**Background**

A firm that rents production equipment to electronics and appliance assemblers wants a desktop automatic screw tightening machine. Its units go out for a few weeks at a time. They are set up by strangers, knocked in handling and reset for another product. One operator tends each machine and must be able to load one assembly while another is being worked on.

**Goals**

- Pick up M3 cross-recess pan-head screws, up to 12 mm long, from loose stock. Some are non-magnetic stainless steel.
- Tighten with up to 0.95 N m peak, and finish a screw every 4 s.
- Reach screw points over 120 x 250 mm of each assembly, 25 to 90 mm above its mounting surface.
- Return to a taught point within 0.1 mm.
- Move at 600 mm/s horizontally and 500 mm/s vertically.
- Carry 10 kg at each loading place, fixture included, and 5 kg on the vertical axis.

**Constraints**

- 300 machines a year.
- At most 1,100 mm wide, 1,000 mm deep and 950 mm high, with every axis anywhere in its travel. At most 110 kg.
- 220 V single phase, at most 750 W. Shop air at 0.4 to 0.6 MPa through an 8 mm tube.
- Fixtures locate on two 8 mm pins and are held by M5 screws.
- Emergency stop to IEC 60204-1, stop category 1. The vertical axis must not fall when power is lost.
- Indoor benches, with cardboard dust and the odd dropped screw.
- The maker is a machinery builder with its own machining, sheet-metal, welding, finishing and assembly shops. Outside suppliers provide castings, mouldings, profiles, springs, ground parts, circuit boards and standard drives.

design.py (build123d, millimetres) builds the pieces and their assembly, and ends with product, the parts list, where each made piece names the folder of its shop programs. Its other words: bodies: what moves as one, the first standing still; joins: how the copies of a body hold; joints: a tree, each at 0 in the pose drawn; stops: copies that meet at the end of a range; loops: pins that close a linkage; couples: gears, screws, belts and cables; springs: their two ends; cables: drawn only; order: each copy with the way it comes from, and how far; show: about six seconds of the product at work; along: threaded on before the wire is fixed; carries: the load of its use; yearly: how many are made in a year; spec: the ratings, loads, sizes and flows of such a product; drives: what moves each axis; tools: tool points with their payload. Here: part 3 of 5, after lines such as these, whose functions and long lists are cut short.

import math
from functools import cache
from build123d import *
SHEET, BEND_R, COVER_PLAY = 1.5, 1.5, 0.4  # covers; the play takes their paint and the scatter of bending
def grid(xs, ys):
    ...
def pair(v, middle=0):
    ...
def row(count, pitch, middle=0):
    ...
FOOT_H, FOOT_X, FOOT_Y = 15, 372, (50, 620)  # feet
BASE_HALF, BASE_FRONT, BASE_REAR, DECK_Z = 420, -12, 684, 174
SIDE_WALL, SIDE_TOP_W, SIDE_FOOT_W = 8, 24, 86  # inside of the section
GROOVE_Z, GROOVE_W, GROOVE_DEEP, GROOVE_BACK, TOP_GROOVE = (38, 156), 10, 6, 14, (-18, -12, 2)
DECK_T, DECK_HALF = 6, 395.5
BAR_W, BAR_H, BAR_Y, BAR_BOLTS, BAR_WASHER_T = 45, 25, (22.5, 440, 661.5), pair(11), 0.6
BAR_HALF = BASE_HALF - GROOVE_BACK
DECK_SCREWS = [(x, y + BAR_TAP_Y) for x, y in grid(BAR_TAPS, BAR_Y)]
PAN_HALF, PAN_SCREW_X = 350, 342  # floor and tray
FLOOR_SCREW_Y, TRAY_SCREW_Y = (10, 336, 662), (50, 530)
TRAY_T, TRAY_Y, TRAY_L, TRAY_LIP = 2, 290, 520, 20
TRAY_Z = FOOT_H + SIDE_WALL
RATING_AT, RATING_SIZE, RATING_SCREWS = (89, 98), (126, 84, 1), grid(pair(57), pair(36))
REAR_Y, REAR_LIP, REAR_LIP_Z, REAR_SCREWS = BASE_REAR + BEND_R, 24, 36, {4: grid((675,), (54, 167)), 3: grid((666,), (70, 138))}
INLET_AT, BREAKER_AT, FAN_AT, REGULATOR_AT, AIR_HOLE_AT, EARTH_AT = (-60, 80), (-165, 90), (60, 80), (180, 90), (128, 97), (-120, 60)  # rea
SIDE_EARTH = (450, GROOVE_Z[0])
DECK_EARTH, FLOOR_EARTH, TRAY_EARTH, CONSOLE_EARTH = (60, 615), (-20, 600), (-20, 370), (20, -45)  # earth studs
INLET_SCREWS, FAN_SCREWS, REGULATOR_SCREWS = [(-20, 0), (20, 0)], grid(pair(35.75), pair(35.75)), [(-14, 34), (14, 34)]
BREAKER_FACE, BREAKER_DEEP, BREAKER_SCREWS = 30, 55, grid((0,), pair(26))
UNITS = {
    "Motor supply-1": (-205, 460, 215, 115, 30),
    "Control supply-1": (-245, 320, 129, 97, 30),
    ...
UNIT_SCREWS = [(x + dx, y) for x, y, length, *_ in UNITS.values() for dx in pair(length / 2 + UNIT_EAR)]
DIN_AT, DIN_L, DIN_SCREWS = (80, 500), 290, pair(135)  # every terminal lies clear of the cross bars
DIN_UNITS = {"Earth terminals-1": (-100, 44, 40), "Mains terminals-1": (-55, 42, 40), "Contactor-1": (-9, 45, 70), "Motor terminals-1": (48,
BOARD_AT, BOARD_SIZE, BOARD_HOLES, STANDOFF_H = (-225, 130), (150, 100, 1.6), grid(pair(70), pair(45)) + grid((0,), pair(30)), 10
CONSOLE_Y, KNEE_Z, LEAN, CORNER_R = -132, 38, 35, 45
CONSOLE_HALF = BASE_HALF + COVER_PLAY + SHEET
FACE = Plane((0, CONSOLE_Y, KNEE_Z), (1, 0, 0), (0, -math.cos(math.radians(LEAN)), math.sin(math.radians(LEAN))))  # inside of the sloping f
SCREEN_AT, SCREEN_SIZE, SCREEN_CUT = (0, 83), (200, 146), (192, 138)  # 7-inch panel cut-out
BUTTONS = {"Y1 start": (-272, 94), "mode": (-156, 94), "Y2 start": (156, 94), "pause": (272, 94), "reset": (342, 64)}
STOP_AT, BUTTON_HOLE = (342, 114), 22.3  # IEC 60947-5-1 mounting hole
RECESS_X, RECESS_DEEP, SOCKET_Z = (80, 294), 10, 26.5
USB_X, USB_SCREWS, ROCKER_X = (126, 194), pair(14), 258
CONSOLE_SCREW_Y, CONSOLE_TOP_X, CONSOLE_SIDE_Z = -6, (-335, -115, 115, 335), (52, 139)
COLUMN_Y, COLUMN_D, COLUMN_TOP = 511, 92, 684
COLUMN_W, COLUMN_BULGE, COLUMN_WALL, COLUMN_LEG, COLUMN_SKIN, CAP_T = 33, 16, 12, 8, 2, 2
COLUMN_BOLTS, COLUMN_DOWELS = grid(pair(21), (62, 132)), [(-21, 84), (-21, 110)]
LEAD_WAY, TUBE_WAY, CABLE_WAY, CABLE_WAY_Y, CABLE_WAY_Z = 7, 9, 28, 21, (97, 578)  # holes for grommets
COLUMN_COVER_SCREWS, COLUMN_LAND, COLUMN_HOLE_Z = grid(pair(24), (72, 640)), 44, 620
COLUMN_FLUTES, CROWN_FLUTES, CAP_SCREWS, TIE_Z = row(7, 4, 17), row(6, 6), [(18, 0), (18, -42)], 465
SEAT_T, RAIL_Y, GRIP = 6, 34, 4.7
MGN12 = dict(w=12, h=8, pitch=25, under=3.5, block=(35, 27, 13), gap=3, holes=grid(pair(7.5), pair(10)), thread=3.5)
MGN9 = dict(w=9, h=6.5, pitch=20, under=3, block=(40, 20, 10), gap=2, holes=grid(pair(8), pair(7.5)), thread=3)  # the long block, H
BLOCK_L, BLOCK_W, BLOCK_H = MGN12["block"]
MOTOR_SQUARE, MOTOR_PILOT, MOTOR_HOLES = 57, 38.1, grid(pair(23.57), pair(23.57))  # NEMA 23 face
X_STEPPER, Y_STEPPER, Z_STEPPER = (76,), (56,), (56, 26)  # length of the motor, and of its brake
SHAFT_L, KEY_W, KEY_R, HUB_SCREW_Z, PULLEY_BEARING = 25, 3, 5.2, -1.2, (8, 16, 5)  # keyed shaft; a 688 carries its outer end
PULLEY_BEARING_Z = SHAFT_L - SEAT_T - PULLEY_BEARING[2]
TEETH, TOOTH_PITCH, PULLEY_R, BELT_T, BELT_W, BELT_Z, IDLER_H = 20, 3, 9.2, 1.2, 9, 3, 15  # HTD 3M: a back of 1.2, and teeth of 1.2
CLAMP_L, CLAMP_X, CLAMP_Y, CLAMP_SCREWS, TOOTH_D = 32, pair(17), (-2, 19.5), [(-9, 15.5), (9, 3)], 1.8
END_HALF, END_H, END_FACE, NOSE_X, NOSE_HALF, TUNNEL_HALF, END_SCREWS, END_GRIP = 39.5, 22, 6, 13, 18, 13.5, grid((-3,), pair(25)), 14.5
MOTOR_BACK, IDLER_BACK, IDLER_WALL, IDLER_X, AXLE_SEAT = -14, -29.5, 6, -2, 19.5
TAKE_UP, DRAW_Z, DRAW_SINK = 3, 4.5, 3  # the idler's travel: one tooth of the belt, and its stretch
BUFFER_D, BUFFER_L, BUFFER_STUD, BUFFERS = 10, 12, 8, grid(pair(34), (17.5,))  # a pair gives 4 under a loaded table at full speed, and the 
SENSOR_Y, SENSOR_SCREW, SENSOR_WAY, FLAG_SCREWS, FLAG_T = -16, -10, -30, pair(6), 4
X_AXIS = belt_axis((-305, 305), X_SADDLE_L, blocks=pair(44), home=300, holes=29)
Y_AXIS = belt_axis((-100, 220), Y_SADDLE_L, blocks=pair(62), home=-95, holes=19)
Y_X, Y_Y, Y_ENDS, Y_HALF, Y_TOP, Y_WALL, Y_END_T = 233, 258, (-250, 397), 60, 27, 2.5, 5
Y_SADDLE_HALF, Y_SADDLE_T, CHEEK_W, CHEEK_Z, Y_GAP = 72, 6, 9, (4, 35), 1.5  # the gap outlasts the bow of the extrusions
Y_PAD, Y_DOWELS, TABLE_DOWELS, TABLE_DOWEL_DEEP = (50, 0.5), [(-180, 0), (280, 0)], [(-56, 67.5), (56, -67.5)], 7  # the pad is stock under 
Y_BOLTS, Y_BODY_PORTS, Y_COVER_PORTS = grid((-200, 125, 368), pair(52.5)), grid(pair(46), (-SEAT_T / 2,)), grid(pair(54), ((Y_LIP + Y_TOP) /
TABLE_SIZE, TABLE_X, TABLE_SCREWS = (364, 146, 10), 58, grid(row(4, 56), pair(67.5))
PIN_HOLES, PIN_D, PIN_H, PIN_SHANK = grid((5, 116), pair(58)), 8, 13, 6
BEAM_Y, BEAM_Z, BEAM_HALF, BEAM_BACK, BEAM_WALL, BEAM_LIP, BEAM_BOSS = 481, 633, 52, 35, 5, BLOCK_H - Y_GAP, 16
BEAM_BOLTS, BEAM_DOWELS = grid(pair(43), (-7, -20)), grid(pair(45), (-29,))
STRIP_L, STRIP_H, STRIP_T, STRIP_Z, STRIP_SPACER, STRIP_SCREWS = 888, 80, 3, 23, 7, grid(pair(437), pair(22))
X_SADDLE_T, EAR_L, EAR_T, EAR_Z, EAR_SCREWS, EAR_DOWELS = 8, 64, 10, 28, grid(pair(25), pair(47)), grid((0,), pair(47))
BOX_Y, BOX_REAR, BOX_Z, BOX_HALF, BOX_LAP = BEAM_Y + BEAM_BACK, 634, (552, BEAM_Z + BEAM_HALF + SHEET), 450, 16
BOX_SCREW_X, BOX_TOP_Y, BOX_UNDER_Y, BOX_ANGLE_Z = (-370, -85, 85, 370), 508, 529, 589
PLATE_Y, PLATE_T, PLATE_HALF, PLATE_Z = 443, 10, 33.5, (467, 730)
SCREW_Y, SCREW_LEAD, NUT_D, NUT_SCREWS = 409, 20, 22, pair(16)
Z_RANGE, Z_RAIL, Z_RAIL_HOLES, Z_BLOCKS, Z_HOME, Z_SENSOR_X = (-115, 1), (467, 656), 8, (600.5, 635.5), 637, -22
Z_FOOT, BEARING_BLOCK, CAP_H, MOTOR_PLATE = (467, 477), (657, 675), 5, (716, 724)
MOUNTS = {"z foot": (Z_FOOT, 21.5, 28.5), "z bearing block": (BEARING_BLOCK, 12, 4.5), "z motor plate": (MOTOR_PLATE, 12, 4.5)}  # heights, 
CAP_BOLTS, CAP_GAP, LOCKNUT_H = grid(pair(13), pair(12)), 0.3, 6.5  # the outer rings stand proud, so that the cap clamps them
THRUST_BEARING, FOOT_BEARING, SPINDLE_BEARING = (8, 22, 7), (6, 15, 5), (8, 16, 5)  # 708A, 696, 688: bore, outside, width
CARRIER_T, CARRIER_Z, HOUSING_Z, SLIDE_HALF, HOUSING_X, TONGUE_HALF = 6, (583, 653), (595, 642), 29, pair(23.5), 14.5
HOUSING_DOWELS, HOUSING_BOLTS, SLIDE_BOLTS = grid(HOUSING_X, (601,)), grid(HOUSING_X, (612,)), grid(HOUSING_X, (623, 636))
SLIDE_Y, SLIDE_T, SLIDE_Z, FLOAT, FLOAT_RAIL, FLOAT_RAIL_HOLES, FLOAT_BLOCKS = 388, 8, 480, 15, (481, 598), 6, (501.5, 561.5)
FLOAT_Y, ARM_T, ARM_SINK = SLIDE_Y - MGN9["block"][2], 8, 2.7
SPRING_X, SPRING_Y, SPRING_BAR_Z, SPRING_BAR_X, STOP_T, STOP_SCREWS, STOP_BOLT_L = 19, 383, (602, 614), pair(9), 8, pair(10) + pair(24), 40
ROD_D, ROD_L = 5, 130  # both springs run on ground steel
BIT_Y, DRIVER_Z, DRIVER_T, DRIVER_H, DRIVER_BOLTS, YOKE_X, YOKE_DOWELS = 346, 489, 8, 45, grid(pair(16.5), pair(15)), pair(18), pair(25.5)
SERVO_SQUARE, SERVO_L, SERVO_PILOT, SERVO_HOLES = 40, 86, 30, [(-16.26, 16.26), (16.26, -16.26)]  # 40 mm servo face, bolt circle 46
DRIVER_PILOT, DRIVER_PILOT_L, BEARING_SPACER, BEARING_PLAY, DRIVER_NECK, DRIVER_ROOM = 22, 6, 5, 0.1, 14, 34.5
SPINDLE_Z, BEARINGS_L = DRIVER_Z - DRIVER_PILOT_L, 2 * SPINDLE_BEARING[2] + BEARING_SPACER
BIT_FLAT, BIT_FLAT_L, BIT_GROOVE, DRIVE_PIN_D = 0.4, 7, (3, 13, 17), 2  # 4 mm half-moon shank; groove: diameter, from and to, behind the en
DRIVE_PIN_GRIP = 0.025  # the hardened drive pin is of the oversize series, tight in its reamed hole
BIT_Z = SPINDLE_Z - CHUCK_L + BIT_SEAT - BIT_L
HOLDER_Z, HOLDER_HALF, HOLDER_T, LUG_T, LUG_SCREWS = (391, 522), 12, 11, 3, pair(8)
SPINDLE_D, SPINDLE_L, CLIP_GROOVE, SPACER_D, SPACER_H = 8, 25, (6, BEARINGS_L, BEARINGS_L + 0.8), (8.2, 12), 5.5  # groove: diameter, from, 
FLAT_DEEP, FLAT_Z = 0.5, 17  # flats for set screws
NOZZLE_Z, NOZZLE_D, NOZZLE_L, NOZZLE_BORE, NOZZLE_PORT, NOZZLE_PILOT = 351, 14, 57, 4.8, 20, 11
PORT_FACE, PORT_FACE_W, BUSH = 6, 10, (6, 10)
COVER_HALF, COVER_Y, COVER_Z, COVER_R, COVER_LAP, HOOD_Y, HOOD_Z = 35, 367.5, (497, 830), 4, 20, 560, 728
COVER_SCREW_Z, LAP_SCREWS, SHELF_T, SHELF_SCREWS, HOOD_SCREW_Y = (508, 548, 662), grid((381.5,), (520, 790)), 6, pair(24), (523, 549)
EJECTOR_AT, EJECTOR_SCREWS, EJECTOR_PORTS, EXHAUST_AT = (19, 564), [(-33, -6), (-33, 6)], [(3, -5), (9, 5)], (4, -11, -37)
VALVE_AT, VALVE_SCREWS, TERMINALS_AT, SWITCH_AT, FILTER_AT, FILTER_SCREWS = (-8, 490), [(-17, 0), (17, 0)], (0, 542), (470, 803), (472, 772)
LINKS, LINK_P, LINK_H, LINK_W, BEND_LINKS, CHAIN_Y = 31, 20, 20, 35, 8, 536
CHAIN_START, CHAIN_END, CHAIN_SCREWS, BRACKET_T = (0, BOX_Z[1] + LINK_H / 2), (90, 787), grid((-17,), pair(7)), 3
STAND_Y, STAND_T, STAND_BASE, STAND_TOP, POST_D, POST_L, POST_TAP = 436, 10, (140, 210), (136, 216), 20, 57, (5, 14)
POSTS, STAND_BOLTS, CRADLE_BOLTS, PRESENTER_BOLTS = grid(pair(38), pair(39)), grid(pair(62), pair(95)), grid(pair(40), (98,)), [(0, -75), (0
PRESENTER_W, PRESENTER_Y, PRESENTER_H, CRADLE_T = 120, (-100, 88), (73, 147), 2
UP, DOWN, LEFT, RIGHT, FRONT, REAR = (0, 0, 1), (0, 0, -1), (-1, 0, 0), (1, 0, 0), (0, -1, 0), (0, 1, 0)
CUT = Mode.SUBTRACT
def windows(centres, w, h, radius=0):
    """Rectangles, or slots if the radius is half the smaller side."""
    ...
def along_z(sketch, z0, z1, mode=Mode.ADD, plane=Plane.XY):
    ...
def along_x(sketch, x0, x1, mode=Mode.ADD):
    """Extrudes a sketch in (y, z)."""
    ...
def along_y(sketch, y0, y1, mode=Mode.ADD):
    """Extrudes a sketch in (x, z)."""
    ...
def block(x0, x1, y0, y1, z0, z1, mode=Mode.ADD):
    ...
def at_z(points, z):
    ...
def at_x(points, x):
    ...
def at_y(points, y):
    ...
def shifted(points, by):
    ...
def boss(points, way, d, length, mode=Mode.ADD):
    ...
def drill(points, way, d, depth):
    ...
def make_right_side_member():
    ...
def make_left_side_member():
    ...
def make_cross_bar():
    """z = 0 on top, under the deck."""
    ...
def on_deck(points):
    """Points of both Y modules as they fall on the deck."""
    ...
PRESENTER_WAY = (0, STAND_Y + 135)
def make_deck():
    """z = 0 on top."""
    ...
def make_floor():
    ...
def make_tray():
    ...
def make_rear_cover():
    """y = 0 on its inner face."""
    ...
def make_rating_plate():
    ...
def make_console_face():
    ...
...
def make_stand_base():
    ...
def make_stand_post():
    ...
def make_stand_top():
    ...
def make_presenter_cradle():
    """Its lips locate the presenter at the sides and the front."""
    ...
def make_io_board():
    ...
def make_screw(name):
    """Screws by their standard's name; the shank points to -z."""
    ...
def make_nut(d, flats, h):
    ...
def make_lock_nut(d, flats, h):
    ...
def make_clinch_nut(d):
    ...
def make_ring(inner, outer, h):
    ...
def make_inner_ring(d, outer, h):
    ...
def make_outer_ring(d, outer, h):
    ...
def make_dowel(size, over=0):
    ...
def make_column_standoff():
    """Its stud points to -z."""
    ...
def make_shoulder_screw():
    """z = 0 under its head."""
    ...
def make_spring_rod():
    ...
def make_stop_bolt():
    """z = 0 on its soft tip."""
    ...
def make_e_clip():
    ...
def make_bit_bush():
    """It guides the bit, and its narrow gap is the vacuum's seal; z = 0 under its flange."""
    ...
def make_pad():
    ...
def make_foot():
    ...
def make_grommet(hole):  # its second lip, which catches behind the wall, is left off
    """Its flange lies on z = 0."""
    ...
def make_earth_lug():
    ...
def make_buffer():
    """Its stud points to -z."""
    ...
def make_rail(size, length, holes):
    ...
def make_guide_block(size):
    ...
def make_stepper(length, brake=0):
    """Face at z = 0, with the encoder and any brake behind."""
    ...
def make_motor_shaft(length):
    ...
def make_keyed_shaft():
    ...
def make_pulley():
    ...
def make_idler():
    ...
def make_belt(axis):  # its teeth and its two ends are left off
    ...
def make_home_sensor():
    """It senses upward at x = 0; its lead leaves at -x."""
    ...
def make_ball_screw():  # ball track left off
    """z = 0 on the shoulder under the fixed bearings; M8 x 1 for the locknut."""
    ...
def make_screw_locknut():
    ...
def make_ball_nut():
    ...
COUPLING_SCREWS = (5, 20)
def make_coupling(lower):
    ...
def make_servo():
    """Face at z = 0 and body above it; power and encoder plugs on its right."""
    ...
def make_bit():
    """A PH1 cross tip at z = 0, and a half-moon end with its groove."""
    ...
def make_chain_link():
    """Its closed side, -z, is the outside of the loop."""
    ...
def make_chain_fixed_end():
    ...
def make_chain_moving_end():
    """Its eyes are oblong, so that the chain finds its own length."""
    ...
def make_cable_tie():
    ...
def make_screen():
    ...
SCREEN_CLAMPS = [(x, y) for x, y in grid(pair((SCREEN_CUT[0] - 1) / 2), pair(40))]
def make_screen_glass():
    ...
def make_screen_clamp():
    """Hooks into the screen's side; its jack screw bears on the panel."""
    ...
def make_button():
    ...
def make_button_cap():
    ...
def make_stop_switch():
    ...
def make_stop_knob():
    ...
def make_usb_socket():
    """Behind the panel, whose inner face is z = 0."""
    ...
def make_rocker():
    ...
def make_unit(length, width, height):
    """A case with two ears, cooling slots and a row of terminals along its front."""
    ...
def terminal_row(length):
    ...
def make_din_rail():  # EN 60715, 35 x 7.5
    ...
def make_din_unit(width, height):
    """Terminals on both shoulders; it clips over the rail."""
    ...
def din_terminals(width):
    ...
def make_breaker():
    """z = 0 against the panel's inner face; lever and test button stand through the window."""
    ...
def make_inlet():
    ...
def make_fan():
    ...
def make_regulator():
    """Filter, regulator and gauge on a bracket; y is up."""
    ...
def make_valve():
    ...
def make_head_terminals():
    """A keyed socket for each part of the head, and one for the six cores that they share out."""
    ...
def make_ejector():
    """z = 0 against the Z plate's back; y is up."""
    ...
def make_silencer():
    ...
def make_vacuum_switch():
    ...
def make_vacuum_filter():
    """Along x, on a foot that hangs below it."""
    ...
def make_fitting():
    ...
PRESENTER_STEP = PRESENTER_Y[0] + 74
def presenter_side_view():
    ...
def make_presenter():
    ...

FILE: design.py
def make_presenter_side():
    (front, rear), (low, high) = PRESENTER_Y, PRESENTER_H
    with BuildPart() as part:
        along_x(presenter_side_view(), -SHEET / 2, SHEET / 2)
        along_x(windows(grid((16, 26, 36, 56, 66, 76), (36, 52, 76, 90, 104)), 4, 8, 2), -SHEET / 2, SHEET / 2, CUT)
        drill(at_x([(front + 9, 34), (front + 52, low - 7), (-16, 86), (-12, high - 8), (70, high - 8), (rear - 6, 34)], -SHEET / 2), RIGHT, 4.5, SHEET)
        drill(at_x([(-2, 66)], -SHEET / 2), RIGHT, 14, SHEET)
    return part.part


def make_presenter_display():
    with BuildPart() as part:
        along_y(windows([(0, 0)], 46, 38, 2), -1.5, 0)
        along_y(windows([(0, 8)], 30, 14), -1.5, -0.7, CUT)
        boss(at_y(grid(row(3, 13), (-10,)), -1.5), FRONT, 8, 1)
    return part.part


def make_presenter_sensor():
    with BuildPart() as part:
        along_z(windows([(0, 0)], 11, 9, 1), 0, 6)
    return part.part


def make_presenter_gate():
    with BuildPart() as part:
        block(-13, 13, -5, 0, 0, 28)
        block(-3.5, 3.5, -5, -2, 16, 28, CUT)
        drill(at_y(grid(pair(8), (5, 11, 21)), -5), REAR, 3, 1.5)
    return part.part


# ---------------------------------------------------------------- places
def frame(origin, z_dir, x_dir=RIGHT):
    return Plane(origin, x_dir, z_dir).location


def upright(y):
    return frame((0, y, BEAM_Z), FRONT)


def world(place, point):
    return [round(v, 3) for v in (place * Pos(*point)).position]


def heading(place, way):
    return [round(b - a, 4) for a, b in zip(world(place, (0, 0, 0)), world(place, way))]


def on_console(at):
    return FACE.location * Pos(*at, SHEET)


def on_rear(at, out=SHEET):
    return frame((at[0], REAR_Y + out, at[1]), REAR, LEFT)


HERE, FLIP = Location(), Rot(0, 180, 0)
BEAM = upright(BEAM_Y)
Y1, Y2 = [Pos(x, Y_Y, DECK_Z + SEAT_T) * Rot(0, 0, 90) for x in pair(Y_X)]
MODULES = {"x": (BEAM, X_AXIS, "x carriage"), "y1": (Y1, Y_AXIS, "left table"), "y2": (Y2, Y_AXIS, "right table")}
RIGHT_COLUMN, LEFT_COLUMN = Pos(BASE_HALF, COLUMN_Y), Pos(-BASE_HALF, COLUMN_Y)
Z_PLATE, Z_CARRIER, Z_SLIDE, FLOATS = upright(PLATE_Y), upright(PLATE_Y - BLOCK_H), upright(SLIDE_Y), upright(FLOAT_Y)
ALONG_Z = Rot(0, 0, -90)  # turns a rail upright
EJECTOR = upright(PLATE_Y + PLATE_T) * Pos(*up([EJECTOR_AT])[0])
FILTER = frame((COVER_HALF, *FILTER_AT), RIGHT, REAR)
RATING = frame((BASE_HALF, *RATING_AT), RIGHT, REAR)
STAND = Pos(0, STAND_Y, DECK_Z)
STAND_TOP_AT = STAND * Pos(0, 0, STAND_T + POST_L)
CRADLE = STAND_TOP_AT * Pos(0, 0, STAND_T)
PRESENTER = CRADLE * Pos(0, 0, CRADLE_T)
UNIT_Z, SHELF_Z, SERVO_Z, SOCKET_Y = TRAY_Z + TRAY_T, PLATE_Z[1] + SHELF_T, DRIVER_Z + DRIVER_H, CONSOLE_Y + RECESS_DEEP
CAP_Z = BEARING_BLOCK[1] + CAP_GAP
BEARING_Z, Z_COUPLING, BIT_COUPLING = CAP_Z - 2 * THRUST_BEARING[2], MOTOR_PLATE[0] - 28, SPINDLE_Z + FLAT_Z
PINS = [(Y1, PIN_HOLES[0]), (Y1, PIN_HOLES[3]), (Y2, PIN_HOLES[0]), (Y2, PIN_HOLES[1])]


def on_screw(z):
    return Pos(0, SCREW_Y, z)


def on_bit(z):
    return Pos(0, BIT_Y, z)


def end_places(place, axis):
    """Of a module's idler block and motor block."""
    return [place * Pos(axis["tail"], 0), place * Pos(axis["motor"], 0) * Rot(0, 0, 180)]


def in_modules(where, names=MODULES):
    """Places in the belt modules; where(axis) gives their points."""
    return [MODULES[name][0] * Pos(*p) for name in names for p in where(MODULES[name][1])]


def chain_angles(x):
    """The heading of each link with the head at x: a level run, the loop, and the run back to the head."""
    start, turn = 13.0, 183.0
    for _ in range(30):
        angles = [turn * min(max((k + 0.5 - start) / BEND_LINKS, 0), 1) for k in range(LINKS)]
        end = chain_pivots(angles)[-1]
        run = LINK_P * (LINKS - start - BEND_LINKS / 2)
        start += (CHAIN_END[0] + x - end[0]) / (2 * LINK_P)
        turn += math.degrees((end[1] - CHAIN_END[1]) / run)
    return angles


def chain_pivots(angles):
    points = [CHAIN_START]
    for a in map(math.radians, angles):
        points.append((points[-1][0] + LINK_P * math.cos(a), points[-1][1] + LINK_P * math.sin(a)))
    return points


def chain_bends(x):
    angles = chain_angles(x)
    return [b - a for a, b in zip([0] + angles, angles)]


CHAIN = [Pos(x, CHAIN_Y, z) * Rot(0, -a, 0) for (x, z), a in zip(chain_pivots(chain_angles(0)), chain_angles(0))]
X_MOTOR_AT, *Y_MOTORS_AT = in_modules(lambda axis: [(axis["motor"], 0, -SEAT_T)])
IDLER_BLOCKS, MOTOR_BLOCKS = zip(*[end_places(place, axis) for place, axis, _ in MODULES.values()])
BUFFERS_AT = [end * frame(p, RIGHT, REAR) for ends in zip(IDLER_BLOCKS, MOTOR_BLOCKS) for end in ends for p in at_x(BUFFERS, END_FACE)]
PULLEY_BEARINGS = in_modules(lambda axis: [(axis["motor"], 0, PULLEY_BEARING_Z)])
SPINDLE_BEARINGS = [on_bit(SPINDLE_Z + z) for z in (0, BEARINGS_L - SPINDLE_BEARING[2])]
STANDOFFS_AT = [column_at * frame(p, (side, 0, 0), UP) for side, column_at in ((1, RIGHT_COLUMN), (-1, LEFT_COLUMN)) for p in at_x(COLUMN_COVER_SCREWS, side * COLUMN_WALL)]
Z_MOTOR_AT = frame((0, SCREW_Y, MOTOR_PLATE[1]), DOWN, FRONT)
GROMMETS = {  # by the size of their hole: the piece that each sits in, and its place
    LEAD_WAY: [*[(seat, place * Pos(axis["home"] + SENSOR_WAY, SENSOR_Y)) for seat, (place, axis, _) in zip(("Beam-1", "Y body-1", "Y body-2"), MODULES.values())],
               ("Beam-1", BEAM * Pos(X_AXIS["home"] + SENSOR_WAY, SENSOR_Y, -BEAM_BACK) * FLIP), ("Z cover-1", frame((COVER_HALF, FILTER_TUBE_Y, FILTER_AT[1]), RIGHT, REAR))],
    TUBE_WAY: [("Deck-1", Pos(*PRESENTER_WAY, DECK_Z)), ("Rear cover-1", on_rear(AIR_HOLE_AT)),
               *[("Deck-1", Pos(*p, DECK_Z - DECK_T) * FLIP) for p in on_deck([(Y_AXIS["home"] + SENSOR_WAY, SENSOR_Y)])]],
    CABLE_WAY: [("Right side member-1", frame((BASE_HALF - SIDE_WALL, COLUMN_Y + CABLE_WAY_Y, CABLE_WAY_Z[0]), LEFT, REAR)),
                *[("Right column-1", frame((BASE_HALF + COLUMN_WALL, COLUMN_Y + CABLE_WAY_Y, z), RIGHT, REAR)) for z in CABLE_WAY_Z],
                ("Beam box-1", Pos(CHAIN_WAY_X, CHAIN_Y, BOX_Z[1]))],
}
EARTHS = {  # each wall round the mains wiring has its own stud, whose serrated washer bites through the coat: its place on the inner face, and the wall's thickness
    "Rear cover": (on_rear(EARTH_AT, 0) * FLIP, SHEET), "Console floor": (Pos(*CONSOLE_EARTH, FOOT_H + SHEET), SHEET), "Tray": (Pos(*TRAY_EARTH, UNIT_Z), TRAY_T),
    "Floor": (Pos(*FLOOR_EARTH, FOOT_H), SHEET), "Deck": (frame((*DECK_EARTH, DECK_Z - DECK_T), DOWN, FRONT), DECK_T),
    "Right side member": (frame((BAR_HALF, *SIDE_EARTH), LEFT, REAR), GROOVE_BACK - GROOVE_DEEP),
    "Left side member": (frame((-BAR_HALF, *SIDE_EARTH), RIGHT, REAR), GROOVE_BACK - GROOVE_DEEP),
}
FIXED_END, MOVING_END = [Pos(x, CHAIN_Y, z) for x, z in (CHAIN_START, CHAIN_END)]

# ---------------------------------------------------------------- screws: what each set holds, its size, its body and its places
# Screws of the axes, the head and the presenter go in with medium threadlocker
SCREWS, DOWELS = {}, {}
HEADS = {"ISO4762": "Cap screw", "ISO7380": "Button screw", "ISO10642": "Flat screw", "ISO4026": "Set screw"}


def screws(holds, size, place, points, way, body="frame"):
    SCREWS[holds] = (size, body, [place * Plane(p, z_dir=-Vector(way)).location for p in points], heading(place, [-v for v in way]))


def dowels(holds, size, seat, place, points, way, body="frame"):
    """They are driven this way into their seat, until their tails stand at these points."""
    DOWELS[holds] = (size, body, [place * Plane(p, z_dir=way).location for p in points], heading(place, [-v for v in way]), seat)


for side, hand, inward, column_at in ((1, "right", LEFT, RIGHT_COLUMN), (-1, "left", RIGHT, LEFT_COLUMN)):
    outward = (side, 0, 0)
    screws(f"{hand} side", "ISO4762 M5x20", HERE, [(side * (BASE_HALF - GROOVE_DEEP + BAR_WASHER_T), y + dy, GROOVE_Z[1]) for y, dy in grid(BAR_Y, BAR_BOLTS)], inward)
    screws(f"{hand} column", "ISO4762 M8x20", column_at, at_x(COLUMN_BOLTS, -side * SIDE_WALL), outward)
    screws(f"{hand} beam end", "ISO4762 M6x25", BEAM, at_x(BEAM_BOLTS, side * (BASE_HALF + COLUMN_WALL)), inward)
    dowels(f"{hand} column", "6x16", f"{hand.title()} side member-1", column_at, at_x(COLUMN_DOWELS, side * 8), inward)
    dowels(f"{hand} beam end", "6x16", "Beam-1", BEAM, at_x(BEAM_DOWELS, side * (BASE_HALF + 8)), inward)
    screws(f"{hand} column cover", "ISO7380 M3x8", column_at, at_x(COLUMN_COVER_SCREWS, side * COLUMN_LAND), inward)
    screws(f"{hand} column cap", "ISO7380 M3x8", column_at, [(side * x, y, COLUMN_TOP + CAP_T) for x, y in CAP_SCREWS], DOWN)
    screws(f"console {hand}", "ISO7380 M3x8", HERE, at_x(grid((CONSOLE_SCREW_Y,), CONSOLE_SIDE_Z), side * CONSOLE_HALF), inward)
    for size, points in REAR_SCREWS.items():
        screws(f"rear cover {hand} M{size}", f"ISO7380 M{size}x8", HERE, at_x(points, side * CONSOLE_HALF), inward)
    screws(f"z cover {hand}", "ISO7380 M3x8", Pos(0, PLATE_Y), at_x(COVER_SCREWS[:3] if side > 0 else COVER_SCREWS, side * COVER_HALF), inward, "x carriage")
screws("floor", "ISO7380 M4x8", HERE, at_z(grid(pair(PAN_SCREW_X), FLOOR_SCREW_Y), FOOT_H - SHEET), UP)
screws("tray", "ISO7380 M4x8", HERE, at_z(grid(pair(PAN_SCREW_X), TRAY_SCREW_Y), UNIT_Z), DOWN)
screws("units", "ISO7380 M4x8", HERE, at_z(UNIT_SCREWS, UNIT_Z + 2), DOWN)
screws("din rail", "ISO7380 M4x6", Pos(*DIN_AT), at_z(grid(DIN_SCREWS, (0,)), UNIT_Z + 1), DOWN)
screws("board", "ISO7380 M3x6", Pos(*BOARD_AT), at_z(BOARD_HOLES, TRAY_Z + STANDOFF_H + BOARD_SIZE[2]), DOWN)
screws("deck", "ISO10642 M4x12", HERE, at_z(DECK_SCREWS, DECK_Z), DOWN)
screws("rating plate", "ISO7380 M3x6", RATING, at_z(RATING_SCREWS, RATING_SIZE[2]), DOWN)
screws("console top", "ISO7380 M3x6", HERE, at_z(grid(CONSOLE_TOP_X, (CONSOLE_SCREW_Y,)), DECK_Z + SHEET), DOWN)
screws("usb sockets", "ISO7380 M3x6", HERE, [(x + dx, SOCKET_Y, SOCKET_Z) for x, dx in grid(USB_X, USB_SCREWS)], REAR)
screws("inlet", "ISO7380 M3x6", on_rear(INLET_AT), at_z(INLET_SCREWS, 2.5), DOWN)
screws("breaker", "ISO7380 M3x6", on_rear(BREAKER_AT), at_z(BREAKER_SCREWS, 0), DOWN)
screws("fan", "ISO7380 M4x35", on_rear(FAN_AT), at_z(FAN_SCREWS, 0), DOWN)
screws("regulator", "ISO7380 M3x6", on_rear(REGULATOR_AT), at_z(REGULATOR_SCREWS, 2), DOWN)
for name, (place, wall) in EARTHS.items():
    screws(f"{name} earth", "ISO10642 M4x16" if name == "Deck" else "ISO7380 M4x16" if wall > TRAY_T else "ISO7380 M4x12", place, [(0, 0, -wall)], UP)

for name, (place, axis, body) in MODULES.items():
    screws(f"{name} rails", "ISO4762 M3x8", place, at_z(rail_screws(axis), MGN12["under"]), DOWN)
    screws(f"{name} motor", "ISO7380 M4x12", place, at_z(shifted(MOTOR_HOLES, (axis["motor"], 0)), 0), DOWN)
    screws(f"{name} pulley", "ISO4026 M3x4", place, [(axis["motor"], -KEY_R - 4, HUB_SCREW_Z)], REAR, f"{name} rotor")
    screws(f"{name} idler", "ISO7380 M5x25", place, [(axis["idler"], 0, AXLE_SEAT)], DOWN)
    screws(f"{name} tension", "ISO4762 M3x12", place, [(axis["tail"] + IDLER_BACK + DRAW_SINK, 0, DRAW_Z)], RIGHT)
    screws(f"{name} ends", "ISO4762 M5x20", place, at_z(sum(at_ends(axis, END_SCREWS), []), END_GRIP), DOWN)
    screws(f"{name} sensor", "ISO4762 M3x8", place, [(axis["home"] + SENSOR_SCREW, SENSOR_Y, 3.5)], DOWN)
    screws(f"{name} saddle", "ISO4762 M3x8", place, at_z(block_screws(axis), BLOCK_H + GRIP), DOWN, body)
    screws(f"{name} flag", "ISO4762 M3x8", place, at_z(grid(FLAG_SCREWS, (SENSOR_Y,)), BLOCK_H + GRIP), DOWN, body)
    screws(f"{name} clamps", "ISO4762 M3x10", place, at_z(clamp_screws(), BLOCK_H + GRIP), DOWN, body)
    if axis is Y_AXIS:
        dowels(f"{name} body", "4x16", "Deck-1", place, at_z(Y_DOWELS, 0), DOWN)
        dowels(f"{name} table", "4x16", f"Y saddle-{name[1]}", place, at_z(TABLE_DOWELS, CHEEK_Z[1] + 6), DOWN, body)
        screws(f"{name} body", "ISO4762 M5x12", place, at_z(Y_BOLTS, 0), DOWN)
        screws(f"{name} table", "ISO4762 M4x12", place, at_z(TABLE_SCREWS, CHEEK_Z[1] + TABLE_SIZE[2] - 4.5), DOWN, body)
        for end, x, way in (("front", Y_ENDS[0] - Y_END_T, RIGHT), ("rear", Y_ENDS[1] + Y_END_T, LEFT)):
            screws(f"{name} {end} plate", "ISO7380 M3x12", place, at_x(Y_BODY_PORTS, x), way)
            screws(f"{name} cover {end}", "ISO7380 M3x12", place, at_x(Y_COVER_PORTS, x), way)
screws("strip", "ISO7380 M4x16", BEAM, at_z(STRIP_SCREWS, STRIP_Z + STRIP_T), DOWN)
screws("box angle", "ISO7380 M4x8", HERE, at_y(grid(BOX_SCREW_X, (BOX_ANGLE_Z,)), BOX_Y + SHEET), FRONT)
screws("box top", "ISO4762 M4x8", HERE, at_z(grid(BOX_SCREW_X, (BOX_TOP_Y,)), BOX_Z[1]), DOWN)
screws("box bottom", "ISO4762 M3x6", HERE, at_z(grid(BOX_SCREW_X, (BOX_UNDER_Y,)), BOX_Z[0]), UP)
screws("chain fixed end", "ISO7380 M3x6", FIXED_END, at_z(CHAIN_SCREWS, 1.5 - LINK_H / 2), DOWN)
screws("posts", "ISO4762 M5x16", STAND, at_z(POSTS, 5.5), UP)
screws("stand", "ISO4762 M5x16", STAND, at_z(STAND_BOLTS, STAND_T), DOWN)
screws("stand top", "ISO4762 M5x16", STAND_TOP_AT, at_z(POSTS, STAND_T - 5.5), DOWN)
screws("presenter", "ISO7380 M4x8", CRADLE, at_z(PRESENTER_BOLTS, 0), UP)
screws("cradle", "ISO7380 M4x8", CRADLE, at_z(CRADLE_BOLTS, CRADLE_T), DOWN)
screws("z plate", "ISO4762 M5x16", Z_PLATE, at_z(EAR_SCREWS, -5.5), DOWN, "x carriage")
dowels("z plate", "4x16", "X saddle-1", BEAM, at_z(EAR_DOWELS, EAR_Z + 8), DOWN, "x carriage")
screws("z rail", "ISO4762 M3x10", Z_PLATE, at_z(up(Z_RAIL_SCREWS), MGN12["under"]), DOWN, "x carriage")
screws("z sensor", "ISO4762 M3x8", Z_PLATE, at_z(up([(Z_SENSOR_X, Z_HOME - SENSOR_SCREW)]), 3.5), DOWN, "x carriage")
for name in MOUNTS:
    screws(name, "ISO4762 M4x12", Z_PLATE, at_z(up(MOUNT_SCREWS[name]), 4.5 - PLATE_T), UP, "x carriage")
    dowels(name, "4x16", f"{name.capitalize()}-1", Z_PLATE, at_z(up(MOUNT_DOWELS[name]), -PLATE_T), UP, "x carriage")
screws("z cap", "ISO4762 M3x10", on_screw(CAP_Z), at_z(CAP_BOLTS, CAP_H), DOWN, "x carriage")
screws("z motor", "ISO4762 M4x14", on_screw(MOTOR_PLATE[0]), at_z(MOTOR_HOLES, 0), UP, "x carriage")
screws("shelf", "ISO4762 M4x12", HERE, at_z(grid(SHELF_SCREWS, (PLATE_Y + PLATE_T / 2,)), SHELF_Z), DOWN, "x carriage")
screws("valve", "ISO4762 M3x8", HERE, at_z(shifted(VALVE_SCREWS, VALVE_AT) + shifted(VALVE_SCREWS, TERMINALS_AT), SHELF_Z + 3), DOWN, "x carriage")
screws("ejector", "ISO4762 M3x8", EJECTOR, at_z(EJECTOR_SCREWS, -3), UP, "x carriage")
screws("filter", "ISO7380 M3x6", FILTER, at_z(grid(FILTER_SCREWS, (-15,)), 2), DOWN, "x carriage")
screws("z cover lap", "ISO7380 M3x5", HERE, at_x(LAP_SCREWS, -COVER_HALF), RIGHT, "x carriage")
screws("chain bracket", "ISO7380 M3x10", Pos(0, PLATE_Y), at_x(COVER_SCREWS[3:], COVER_HALF + BRACKET_T), LEFT, "x carriage")
screws("chain moving end", "ISO7380 M3x5", MOVING_END, at_z(CHAIN_SCREWS, 1.5 - LINK_H / 2), DOWN, "x carriage")
screws("z coupling", "ISO4026 M3x6", on_screw(Z_COUPLING), [(0, -8.5, COUPLING_SCREWS[0]), (0, -9.5, COUPLING_SCREWS[1])], REAR, "z screw")
screws("z carrier", "ISO4762 M3x6", Z_CARRIER, at_z(up(Z_BLOCK_SCREWS), CARRIER_T - 3.2), DOWN, "z slide")
screws("z flag", "ISO4762 M3x6", Z_CARRIER, at_z(up(Z_FLAG_SCREWS), CARRIER_T - 3.2), DOWN, "z slide")
screws("ball nut", "ISO4762 M4x16", on_screw(HOUSING_Z[1]), at_z(grid(NUT_SCREWS, (0,)), 8), DOWN, "z slide")
screws("nut housing", "ISO4762 M4x25", HERE, at_y(HOUSING_BOLTS, SLIDE_Y + SLIDE_T + 8.5), REAR, "z slide")
dowels("nut housing", "4x40", "Nut housing-1", HERE, at_y(HOUSING_DOWELS, SLIDE_Y + 2), REAR, "z slide")
screws("z slide", "ISO4762 M4x12", Z_SLIDE, at_z(up(SLIDE_BOLTS), -4.2), DOWN, "z slide")
screws("float rail", "ISO4762 M3x8", Z_SLIDE, at_z(up(FLOAT_RAIL_SCREWS), MGN9["under"]), DOWN, "z slide")
screws("spring bar", "ISO4762 M4x20", FLOATS, at_z(up(SPRING_BAR_SCREWS), ARM_T - 4.5), DOWN, "z slide")
screws("spring rod", "ISO4026 M3x6", HERE, [(-SPRING_X - ROD_D / 2 - 6, SPRING_Y, middle(SPRING_BAR_Z))], RIGHT, "z slide")
screws("stop plate", "ISO4762 M3x16", HERE, at_z(grid(STOP_SCREWS, (SLIDE_Y + SLIDE_T / 2,)), SLIDE_Z - STOP_T), UP, "z slide")
screws("yoke", "ISO7380 M3x8", FLOATS, at_z(up(float_screws(1)), ARM_T - ARM_SINK), DOWN, "driver")
screws("driver plate", "ISO4762 M4x12", on_bit(DRIVER_Z), at_z(grid(YOKE_X, (ARM_Y - ARM_T / 2,)), 4.2 - DRIVER_T), UP, "driver")
dowels("driver plate", "3x16", "Driver yoke-1", on_bit(DRIVER_Z), at_z(grid(YOKE_DOWELS, (ARM_Y - ARM_T / 2,)), -DRIVER_T), UP, "driver")
screws("driver housing", "ISO4762 M4x12", on_bit(DRIVER_Z), at_z(DRIVER_BOLTS, 4.2 - DRIVER_T), UP, "driver")
screws("servo", "ISO4762 M4x12", on_bit(SERVO_Z), at_z(SERVO_HOLES, 5), DOWN, "driver")
screws("bit coupling", "ISO4026 M3x6", on_bit(BIT_COUPLING), [(0, -9.5, z) for z in COUPLING_SCREWS], REAR, "spindle")
screws("bit", "ISO4026 M3x4", on_bit(SPINDLE_Z), [(0, -5.5, BIT_SCREW_Z)], REAR, "spindle")
dowels("bit", f"{DRIVE_PIN_D}x8", "Spindle-1", on_bit(SPINDLE_Z), at_x([DRIVE_PIN_AT], 4), LEFT, "spindle")
screws("nozzle holder", "ISO7380 M3x8", FLOATS, at_z(up(float_screws(0)), ARM_T - ARM_SINK), DOWN, "nozzle")
screws("spring lug", "ISO7380 M3x8", on_bit(HOLDER_Z[1]), at_z(grid(LUG_SCREWS, (ARM_Y - ARM_T / 2,)), LUG_T), DOWN, "nozzle")


def behind_screws(holds, grip):
    """The places of their nuts."""
    return [place * Pos(0, 0, -grip) * FLIP for place in SCREWS[holds][2]]


CLINCHED = {size: [(sheet, place) for sheet, holds, grip in sets for place in behind_screws(holds, grip)] for size, sets in {
    3: [("Z cover-1", "filter", 2 + SHEET), ("Z cover-1", "z cover lap", 2 * SHEET), ("Rear cover-1", "inlet", 2.5 + SHEET), ("Rear cover-1", "regulator", 2 + SHEET),
        ("Beam box-1", "chain fixed end", 1.5 + SHEET), ("Box angle-1", "box bottom", 2 * SHEET)],
    4: [("Tray-1", "units", 2 + TRAY_T), ("Tray-1", "din rail", 1 + TRAY_T)]}.items()}


def copies(part, places):
    return [place * part for place in places]


def fitted(size):
    return copies(make_screw(size), [place for kind, _, places, _ in SCREWS.values() if kind == size for place in places])


def pinned(size, over=0):
    return copies(make_dowel(size, over), [place for kind, _, places, *_ in DOWELS.values() if kind == size for place in places])


if __name__ == "__main__":
    assembly = Compound(children=[
        Pos(BASE_HALF, 0) * make_right_side_member(),  # Right side member-1
        Pos(-BASE_HALF, 0) * make_left_side_member(),  # Left side member-1
        *copies(make_cross_bar(), [Pos(0, y, DECK_Z - DECK_T) for y in BAR_Y]),  # Cross bar
        *copies(make_foot(), [Pos(x, y) for x, y in grid(pair(FOOT_X), FOOT_Y)]),  # Foot
        Pos(0, 0, FOOT_H - SHEET) * make_floor(),  # Floor-1
        Pos(0, 0, DECK_Z) * make_deck(),  # Deck-1
        RATING * make_rating_plate(),  # Rating plate-1
        Pos(0, 0, TRAY_Z) * make_tray(),  # Tray-1
        Pos(*UNITS["Motor supply-1"][:2], UNIT_Z) * make_unit(*UNITS["Motor supply-1"][2:]),  # Motor supply-1
        Pos(*UNITS["Control supply-1"][:2], UNIT_Z) * make_unit(*UNITS["Control supply-1"][2:]),  # Control supply-1
        Pos(*UNITS["Motion controller-1"][:2], UNIT_Z) * make_unit(*UNITS["Motion controller-1"][2:]),  # Motion controller-1
        Pos(*UNITS["Servo drive-1"][:2], UNIT_Z) * make_unit(*UNITS["Servo drive-1"][2:]),  # Servo drive-1
        *copies(make_unit(*UNITS["Stepper drive-1"][2:]), [Pos(*UNITS[f"Stepper drive-{k}"][:2], UNIT_Z) for k in range(1, 5)]),  # Stepper drive
        Pos(*DIN_AT, UNIT_Z) * make_din_rail(),  # DIN rail-1
        Pos(DIN_AT[0] + DIN_UNITS["Earth terminals-1"][0], DIN_AT[1], UNIT_Z) * make_din_unit(*DIN_UNITS["Earth terminals-1"][1:]),  # Earth terminals-1
        Pos(DIN_AT[0] + DIN_UNITS["Mains terminals-1"][0], DIN_AT[1], UNIT_Z) * make_din_unit(*DIN_UNITS["Mains terminals-1"][1:]),  # Mains terminals-1
        Pos(DIN_AT[0] + DIN_UNITS["Contactor-1"][0], DIN_AT[1], UNIT_Z) * make_din_unit(*DIN_UNITS["Contactor-1"][1:]),  # Contactor-1
        Pos(DIN_AT[0] + DIN_UNITS["Motor terminals-1"][0], DIN_AT[1], UNIT_Z) * make_din_unit(*DIN_UNITS["Motor terminals-1"][1:]),  # Motor terminals-1
        Pos(DIN_AT[0] + DIN_UNITS["Safety relay-1"][0], DIN_AT[1], UNIT_Z) * make_din_unit(*DIN_UNITS["Safety relay-1"][1:]),  # Safety relay-1
        *copies(make_ring(3, 4.2, STANDOFF_H), [Pos(*p, TRAY_Z) for p in shifted(BOARD_HOLES, BOARD_AT)]),  # Standoff
        Pos(*BOARD_AT, TRAY_Z + STANDOFF_H) * make_io_board(),  # IO board-1
        Pos(0, REAR_Y) * make_rear_cover(),  # Rear cover-1
        on_rear(INLET_AT) * make_inlet(),  # Mains inlet-1
        on_rear(BREAKER_AT, 0) * make_breaker(),  # Breaker-1
        on_rear(FAN_AT, 0) * make_fan(),  # Fan-1
        on_rear(REGULATOR_AT) * make_regulator(),  # Regulator-1
        *copies(make_grommet(LEAD_WAY), [place for _, place in GROMMETS[LEAD_WAY]]),  # Small grommet
        *copies(make_grommet(TUBE_WAY), [place for _, place in GROMMETS[TUBE_WAY]]),  # Grommet
        *copies(make_grommet(CABLE_WAY), [place for _, place in GROMMETS[CABLE_WAY]]),  # Large grommet
        *copies(make_clinch_nut(3), [place for _, place in CLINCHED[3]]),  # Clinch nut M3
        *copies(make_clinch_nut(4), [place for _, place in CLINCHED[4]]),  # Clinch nut M4
        *copies(make_lock_nut(4, 7, 5), behind_screws("fan", 25 + SHEET)),  # Lock nut M4
        *copies(make_ring(4.3, 8, 0.5), [place for place, _ in EARTHS.values()]),  # Lock washer
        *copies(make_ring(5.3, 9, BAR_WASHER_T), behind_screws("right side", 0) + behind_screws("left side", 0)),  # Lock washer M5
        *copies(make_earth_lug(), [place * Pos(0, 0, 0.5) for place, _ in EARTHS.values()]),  # Earth lug
        *copies(make_nut(4, 7, 3.2), [place * Pos(0, 0, 1.3) for place, _ in EARTHS.values()] + [Pos(SPRING_X, SPRING_Y, SLIDE_Z - STOP_T) * FLIP]),  # Nut M4
        make_console_face(),  # Console face-1
        make_right_skirt(),  # Right skirt-1
        make_left_skirt(),  # Left skirt-1
        make_socket_plate(),  # Socket plate-1
        Pos(0, 0, FOOT_H) * make_console_floor(),  # Console floor-1
        on_console(SCREEN_AT) * make_screen(),  # Screen-1
        on_console(SCREEN_AT) * make_screen_glass(),  # Screen glass-1
        *copies(make_screen_clamp(), [on_console(SCREEN_AT) * Pos(x, y) * Rot(0, 0, 0 if x > 0 else 180) for x, y in SCREEN_CLAMPS]),  # Screen clamp
        *copies(make_button(), [on_console(at) for at in BUTTONS.values()]),  # Button
        *copies(make_button_cap(), [on_console(BUTTONS[name]) for name in ("Y1 start", "Y2 start")]),  # Green cap
        on_console(BUTTONS["mode"]) * make_button_cap(),  # White cap-1
        on_console(BUTTONS["pause"]) * make_button_cap(),  # Red cap-1
        on_console(BUTTONS["reset"]) * make_button_cap(),  # Amber cap-1
        on_console(STOP_AT) * make_stop_switch(),  # Stop switch-1
        on_console(STOP_AT) * make_stop_knob(),  # Stop knob-1
        *copies(make_nut(22, 26, 5), [on_console(at) * Pos(0, 0, -SHEET - 5) for at in [*BUTTONS.values(), STOP_AT]]),  # Panel nut
        *copies(make_usb_socket(), [frame((x, SOCKET_Y + SHEET, SOCKET_Z), FRONT) for x in USB_X]),  # USB socket
        frame((ROCKER_X, SOCKET_Y, SOCKET_Z), FRONT) * make_rocker(),  # Mains switch-1
        RIGHT_COLUMN * make_right_column(),  # Right column-1
        LEFT_COLUMN * make_left_column(),  # Left column-1
        *copies(make_column_standoff(), STANDOFFS_AT),  # Column standoff
        *copies(make_column_cover(), [RIGHT_COLUMN, LEFT_COLUMN * Rot(0, 0, 180)]),  # Column cover
        *copies(make_column_cap(), [RIGHT_COLUMN * Pos(0, 0, COLUMN_TOP), LEFT_COLUMN * Pos(0, 0, COLUMN_TOP + CAP_T) * FLIP]),  # Column cap
        LEFT_COLUMN * Pos(0, 0, TIE_Z) * FLIP * make_cable_tie(),  # Cable tie-1
        BEAM * make_beam(),  # Beam-1
        BEAM * Pos(0, 0, STRIP_Z) * make_beam_strip(),  # Beam strip-1
        *copies(make_ring(4.3, 8, STRIP_SPACER), [BEAM * Pos(*p, STRIP_Z - STRIP_SPACER) for p in STRIP_SCREWS]),  # Strip spacer
        BOX_PLACE * make_box_angle(),  # Box angle-1
        BOX_PLACE * make_beam_box(),  # Beam box-1
        *copies(make_box_end(), [BOX_PLACE * Pos(x, 0) for x in pair(BOX_HALF - SHEET / 2)]),  # Box end
        *copies(make_y_body(), [Y1, Y2]),  # Y body
        *copies(make_y_cover(), [Y1, Y2]),  # Y cover
        *copies(make_y_end_plate(), [y * Pos(x, 0) for y in (Y1, Y2) for x in (Y_ENDS[0] - Y_END_T, Y_ENDS[1])]),  # Y end plate
        *copies(make_y_saddle(), [Y1, Y2]),  # Y saddle
        *copies(make_table(), [y * Pos(0, 0, CHEEK_Z[1]) for y in (Y1, Y2)]),  # Table
        *copies(make_locating_pin(), [y * Pos(*p, CHEEK_Z[1] + TABLE_SIZE[2]) for y, p in PINS]),  # Locating pin
        BEAM * make_x_saddle(),  # X saddle-1
        *copies(make_rail(MGN12, rail_length(X_AXIS), X_AXIS["holes"]), in_modules(lambda a: grid((middle(a["range"]),), pair(RAIL_Y)), ["x"])),  # X rail
        *copies(make_rail(MGN12, rail_length(Y_AXIS), Y_AXIS["holes"]), in_modules(lambda a: grid((middle(a["range"]),), pair(RAIL_Y)), ["y1", "y2"])),  # Y rail
        *copies(make_guide_block(MGN12), in_modules(lambda a: grid(a["blocks"], pair(RAIL_Y))) + [Z_PLATE * Pos(0, z - BEAM_Z) * ALONG_Z for z in Z_BLOCKS]),  # Guide block
        X_MOTOR_AT * make_stepper(*X_STEPPER),  # X motor-1
        X_MOTOR_AT * make_keyed_shaft(),  # X motor rotor-1
        *copies(make_stepper(*Y_STEPPER), Y_MOTORS_AT),  # Y motor
        *copies(make_keyed_shaft(), Y_MOTORS_AT),  # Y motor rotor
        *copies(make_pulley(), in_modules(lambda a: [(a["motor"], 0)])),  # Pulley
        *copies(make_outer_ring(*PULLEY_BEARING), PULLEY_BEARINGS),  # Pulley bearing outer
        *copies(make_inner_ring(*PULLEY_BEARING), PULLEY_BEARINGS),  # Pulley bearing inner
        *copies(make_motor_block(), MOTOR_BLOCKS),  # Motor block
        *copies(make_idler_block(), IDLER_BLOCKS),  # Idler block
        *copies(make_idler_slide(), IDLER_BLOCKS),  # Idler slide
        *copies(make_idler(), in_modules(lambda a: [(a["idler"], 0)])),  # Idler
        *copies(make_ring(5.05, 8, IDLER_H), in_modules(lambda a: [(a["idler"], 0)])),  # Idler core
        BEAM * make_belt(X_AXIS),  # X belt-1
        *copies(make_belt(Y_AXIS), [Y1, Y2]),  # Y belt
        *copies(make_belt_clamp(), in_modules(lambda a: grid(CLAMP_X, (0,)))),  # Belt clamp
        *copies(make_buffer(), BUFFERS_AT),  # Buffer
        *copies(make_home_sensor(), in_modules(lambda a: [(a["home"], SENSOR_Y)]) + [Z_PLATE * Pos(Z_SENSOR_X, Z_HOME - BEAM_Z) * ALONG_Z]),  # Home sensor
        *copies(make_home_flag(), in_modules(lambda a: [(0, SENSOR_Y, BLOCK_H)]) + [Z_CARRIER * Pos(Z_SENSOR_X, Z_FLAG - BEAM_Z) * ALONG_Z]),  # Home flag
        Z_PLATE * make_z_plate(),  # Z plate-1
        Z_PLATE * Pos(0, middle(Z_RAIL) - BEAM_Z) * ALONG_Z * make_rail(MGN12, Z_RAIL[1] - Z_RAIL[0] - 1, Z_RAIL_HOLES),  # Z rail-1
        on_screw(Z_FOOT[0]) * make_z_foot(),  # Z foot-1
        on_screw(Z_FOOT[1] - FOOT_BEARING[2]) * make_outer_ring(*FOOT_BEARING),  # Foot bearing outer-1
        on_screw(Z_FOOT[1] - FOOT_BEARING[2]) * make_inner_ring(*FOOT_BEARING),  # Foot bearing inner-1
        on_screw(BEARING_BLOCK[0]) * make_z_bearing_block(),  # Z bearing block-1
        *copies(make_outer_ring(*THRUST_BEARING), [on_screw(BEARING_Z + z) for z in (0, THRUST_BEARING[2])]),  # Thrust bearing outer
        *copies(make_inner_ring(*THRUST_BEARING), [on_screw(BEARING_Z + z) for z in (0, THRUST_BEARING[2])]),  # Thrust bearing inner
        on_screw(CAP_Z) * make_z_bearing_cap(),  # Z bearing cap-1
        on_screw(CAP_Z) * make_z_spacer(),  # Z spacer-1
        on_screw(CAP_Z + SPACER_H) * make_screw_locknut(),  # Screw locknut-1
        on_screw(BEARING_Z) * make_ball_screw(),  # Ball screw-1
        on_screw(HOUSING_Z[1]) * make_ball_nut(),  # Ball nut-1
        on_screw(Z_COUPLING) * make_coupling(6),  # Z coupling-1
        on_screw(MOTOR_PLATE[0]) * make_z_motor_plate(),  # Z motor plate-1
        Z_MOTOR_AT * make_stepper(*Z_STEPPER),  # Z motor-1
        on_screw(MOTOR_PLATE[1]) * FLIP * make_motor_shaft(21),  # Z motor rotor-1
        *copies(make_pad(), [on_screw(BEARING_BLOCK[0]) * Pos(x, 18) for x in pair(20)] + [on_screw(Z_FOOT[1]) * Pos(x, 10) * FLIP for x in HOUSING_X]),  # Z buffer
        Z_CARRIER * make_z_carrier(),  # Z carrier-1
        on_screw(HOUSING_Z[1]) * make_nut_housing(),  # Nut housing-1
        Z_SLIDE * make_z_slide(),  # Z slide-1
        Z_SLIDE * Pos(0, middle(FLOAT_RAIL) - BEAM_Z) * ALONG_Z * make_rail(MGN9, FLOAT_RAIL[1] - FLOAT_RAIL[0], FLOAT_RAIL_HOLES),  # Float rail-1
        *copies(make_guide_block(MGN9), [Z_SLIDE * Pos(0, z - BEAM_Z) * ALONG_Z for z in FLOAT_BLOCKS]),  # Float block
        on_bit(SLIDE_Z) * make_stop_plate(),  # Stop plate-1
        Pos(SPRING_X, SPRING_Y, DRIVER_Z - DRIVER_T) * make_stop_bolt(),  # Stop bolt-1
        Pos(0, SPRING_Y, SPRING_BAR_Z[0]) * make_spring_bar(),  # Spring bar-1
        Pos(-SPRING_X, SPRING_Y, SPRING_BAR_Z[1]) * make_spring_rod(),  # Spring rod-1

        Pos(-SPRING_X, SPRING_Y, DRIVER_Z) * make_driver_spring(),  # Driver spring-1
        Pos(SPRING_X, SPRING_Y, HOLDER_Z[1]) * make_shoulder_screw(),  # Shoulder screw-1
        Pos(SPRING_X, SPRING_Y, LUG_Z) * make_nozzle_spring(),  # Nozzle spring-1
        FLOATS * make_driver_yoke(),  # Driver yoke-1
        on_bit(DRIVER_Z) * make_driver_plate(),  # Driver plate-1
        on_bit(DRIVER_Z) * make_driver_housing(),  # Driver housing-1
        *copies(make_outer_ring(*SPINDLE_BEARING), SPINDLE_BEARINGS),  # Spindle bearing outer
        *copies(make_inner_ring(*SPINDLE_BEARING), SPINDLE_BEARINGS),  # Spindle bearing inner
        on_bit(SPINDLE_Z + SPINDLE_BEARING[2]) * make_ring(8.1, 10.5, BEARING_SPACER),  # Inner spacer-1
        on_bit(SPINDLE_Z + SPINDLE_BEARING[2]) * make_ring(13.5, 15.9, BEARING_SPACER),  # Outer spacer-1
        on_bit(SPINDLE_Z) * make_spindle(),  # Spindle-1
        on_bit(SPINDLE_Z + CLIP_GROOVE[1] + 0.05) * make_e_clip(),  # E-clip-1
        on_bit(BIT_COUPLING) * make_coupling(8),  # Bit coupling-1
        on_bit(SERVO_Z) * make_servo(),  # Servo-1
        on_bit(SERVO_Z) * FLIP * make_motor_shaft(25),  # Servo rotor-1
        on_bit(BIT_Z) * make_bit(),  # Bit-1
        on_bit(HOLDER_Z[0]) * make_nozzle_holder(),  # Nozzle holder-1
        on_bit(HOLDER_Z[1]) * make_spring_lug(),  # Spring lug-1
        on_bit(NOZZLE_Z) * make_nozzle(),  # Nozzle-1
        on_bit(HOLDER_Z[0] + HOLDER_T) * make_nut(10, 16, 5),  # Nozzle locknut-1
        on_bit(NOZZLE_Z + NOZZLE_L) * make_bit_bush(),  # Bit bush-1
        frame((PORT_FACE, BIT_Y, NOZZLE_Z + NOZZLE_PORT), RIGHT, REAR) * make_fitting(),  # Tube fitting-1
        Pos(0, PLATE_Y, PLATE_Z[1]) * make_head_shelf(),  # Head shelf-1
        Pos(*VALVE_AT, SHELF_Z) * make_valve(),  # Solenoid valve-1
        Pos(*TERMINALS_AT, SHELF_Z) * make_head_terminals(),  # Head terminals-1
        EJECTOR * make_ejector(),  # Ejector-1
        EJECTOR * frame(EXHAUST_AT, REAR) * make_silencer(),  # Silencer-1
        Pos(0, PLATE_Y) * make_z_cover(),  # Z cover-1
        Pos(0, PLATE_Y) * make_z_cover_side(),  # Z cover side-1
        Pos(0, PLATE_Y) * make_z_cover_top(),  # Z cover top-1
        frame((COVER_HALF, *SWITCH_AT), RIGHT, REAR) * make_vacuum_switch(),  # Vacuum switch-1
        FILTER * make_vacuum_filter(),  # Vacuum filter-1
        Pos(COVER_HALF, CHAIN_Y, CHAIN_END[1] - LINK_H / 2) * make_chain_bracket(),  # Chain bracket-1
        FIXED_END * make_chain_fixed_end(),  # Chain fixed end-1
        *copies(make_chain_link(), CHAIN),  # Chain link
        MOVING_END * make_chain_moving_end(),  # Chain moving end-1
        STAND * make_stand_base(),  # Stand base-1
        *copies(make_stand_post(), [STAND * Pos(*p, STAND_T) for p in POSTS]),  # Stand post
        STAND_TOP_AT * make_stand_top(),  # Stand top-1
        CRADLE * make_presenter_cradle(),  # Presenter cradle-1
        PRESENTER * make_presenter(),  # Presenter-1
        *copies(make_presenter_side(), [PRESENTER * Pos(x, 0) for x in pair((PRESENTER_W - SHEET) / 2)]),  # Presenter side
        PRESENTER * Pos(31, PRESENTER_STEP, 120) * make_presenter_display(),  # Presenter display-1
        *copies(make_presenter_sensor(), [PRESENTER * Pos(x, PRESENTER_Y[0] + 7, PRESENTER_H[0]) for x in pair(27)]),  # Presenter sensor
        PRESENTER * Pos(0, PRESENTER_Y[0] + 7, PRESENTER_H[0] - 28) * make_presenter_gate(),  # Presenter gate-1
        *pinned("2x8", DRIVE_PIN_GRIP),  # Dowel 2x8
        *pinned("3x16"),  # Dowel 3x16
        *pinned("4x16"),  # Dowel 4x16
        *pinned("4x40"),  # Dowel 4x40
        *pinned("6x16"),  # Dowel 6x16
        *fitted("ISO4026 M3x4"),  # Set screw M3x4
        *fitted("ISO4026 M3x6"),  # Set screw M3x6
        *fitted("ISO4762 M3x6"),  # Cap screw M3x6
        *fitted("ISO4762 M3x8"),  # Cap screw M3x8
        *fitted("ISO4762 M3x10"),  # Cap screw M3x10
        *fitted("ISO4762 M3x12"),  # Cap screw M3x12
        *fitted("ISO4762 M3x16"),  # Cap screw M3x16
        *fitted("ISO4762 M4x8"),  # Cap screw M4x8
        *fitted("ISO4762 M4x12"),  # Cap screw M4x12
        *fitted("ISO4762 M4x14"),  # Cap screw M4x14
        *fitted("ISO4762 M4x16"),  # Cap screw M4x16
        *fitted("ISO4762 M4x20"),  # Cap screw M4x20
        *fitted("ISO4762 M4x25"),  # Cap screw M4x25
        *fitted("ISO4762 M5x12"),  # Cap screw M5x12
        *fitted("ISO4762 M5x16"),  # Cap screw M5x16
        *fitted("ISO4762 M5x20"),  # Cap screw M5x20
        *fitted("ISO4762 M6x25"),  # Cap screw M6x25
        *fitted("ISO4762 M8x20"),  # Cap screw M8x20
        *fitted("ISO7380 M3x5"),  # Button screw M3x5
        *fitted("ISO7380 M3x6"),  # Button screw M3x6
        *fitted("ISO7380 M3x8"),  # Button screw M3x8
        *fitted("ISO7380 M3x10"),  # Button screw M3x10
        *fitted("ISO7380 M3x12"),  # Button screw M3x12
        *fitted("ISO7380 M4x6"),  # Button screw M4x6
        *fitted("ISO7380 M4x8"),  # Button screw M4x8
        *fitted("ISO7380 M4x12"),  # Button screw M4x12
        *fitted("ISO7380 M4x16"),  # Button screw M4x16
        *fitted("ISO7380 M4x35"),  # Button screw M4x35
        *fitted("ISO7380 M5x25"),  # Button screw M5x25
        *fitted("ISO10642 M4x12"),  # Flat screw M4x12
        *fitted("ISO10642 M4x16"),  # Flat screw M4x16
    ])

# ---------------------------------------------------------------- wiring and air
MAINS, POWER, PLUS, SIGNAL, EARTH, AIR, VACUUM = "black rubber", "#202020 plastic", "red plastic", "grey plastic", "#6a9a20 plastic", "#2a6ad0 plastic", "#58c0a0 plastic"
CABLES = []


def on(body, *points):
    return [(body, Vector(p)) for p in points]


def lay(d, finish, *runs, radius=None):
    """A cable along straight runs, with round bends at their corners."""
    stops = [stop for run in runs for stop in run]
    through = [(*stops[0], stops[1][1] - stops[0][1])]
    for (_, a), (body, b), (_, c) in zip(stops, stops[1:], stops[2:]):
        cut = min(radius or 3.4 * d, 0.49 * (b - a).length, 0.49 * (c - b).length)
        if (b - a).get_angle(c - b) < 50 and not radius:
            through.append((body, b, (b - a).normalized() + (c - b).normalized()))
        else:
            through += [(body, b - (b - a).normalized() * cut, b - a), (body, b + (c - b).normalized() * cut, c - b)]
    through.append((*stops[-1], stops[-1][1] - stops[-2][1]))
    CABLES.append({"d": d, "finish": finish, "through": [[body, [round(v, 1) for v in p], [round(v, 3) for v in way.normalized()]] for body, p, way in through]})


def rise(x, y, z, mains=False):
    """From a terminal up to the wiring's level under the cross bars; mains leads keep to a level of their own, under the others."""
    return on("frame", (x, y, z), (x, y, 88 if mains else 112 + len(CABLES) % 4 * 6))


def terminal(unit, k, mains=False):
    x, y, length, width, _ = UNITS[unit + "-1" if unit + "-1" in UNITS else unit]
    return rise(x + terminal_row(length)[k], y + 8 - width / 2, UNIT_Z + 18, mains)


def din(unit, k, side):
    x, width, height = DIN_UNITS[unit + "-1"]
    return rise(DIN_AT[0] + x + din_terminals(width)[k], DIN_AT[1] + 32 * side, UNIT_Z + height - 18, unit == "Mains terminals")
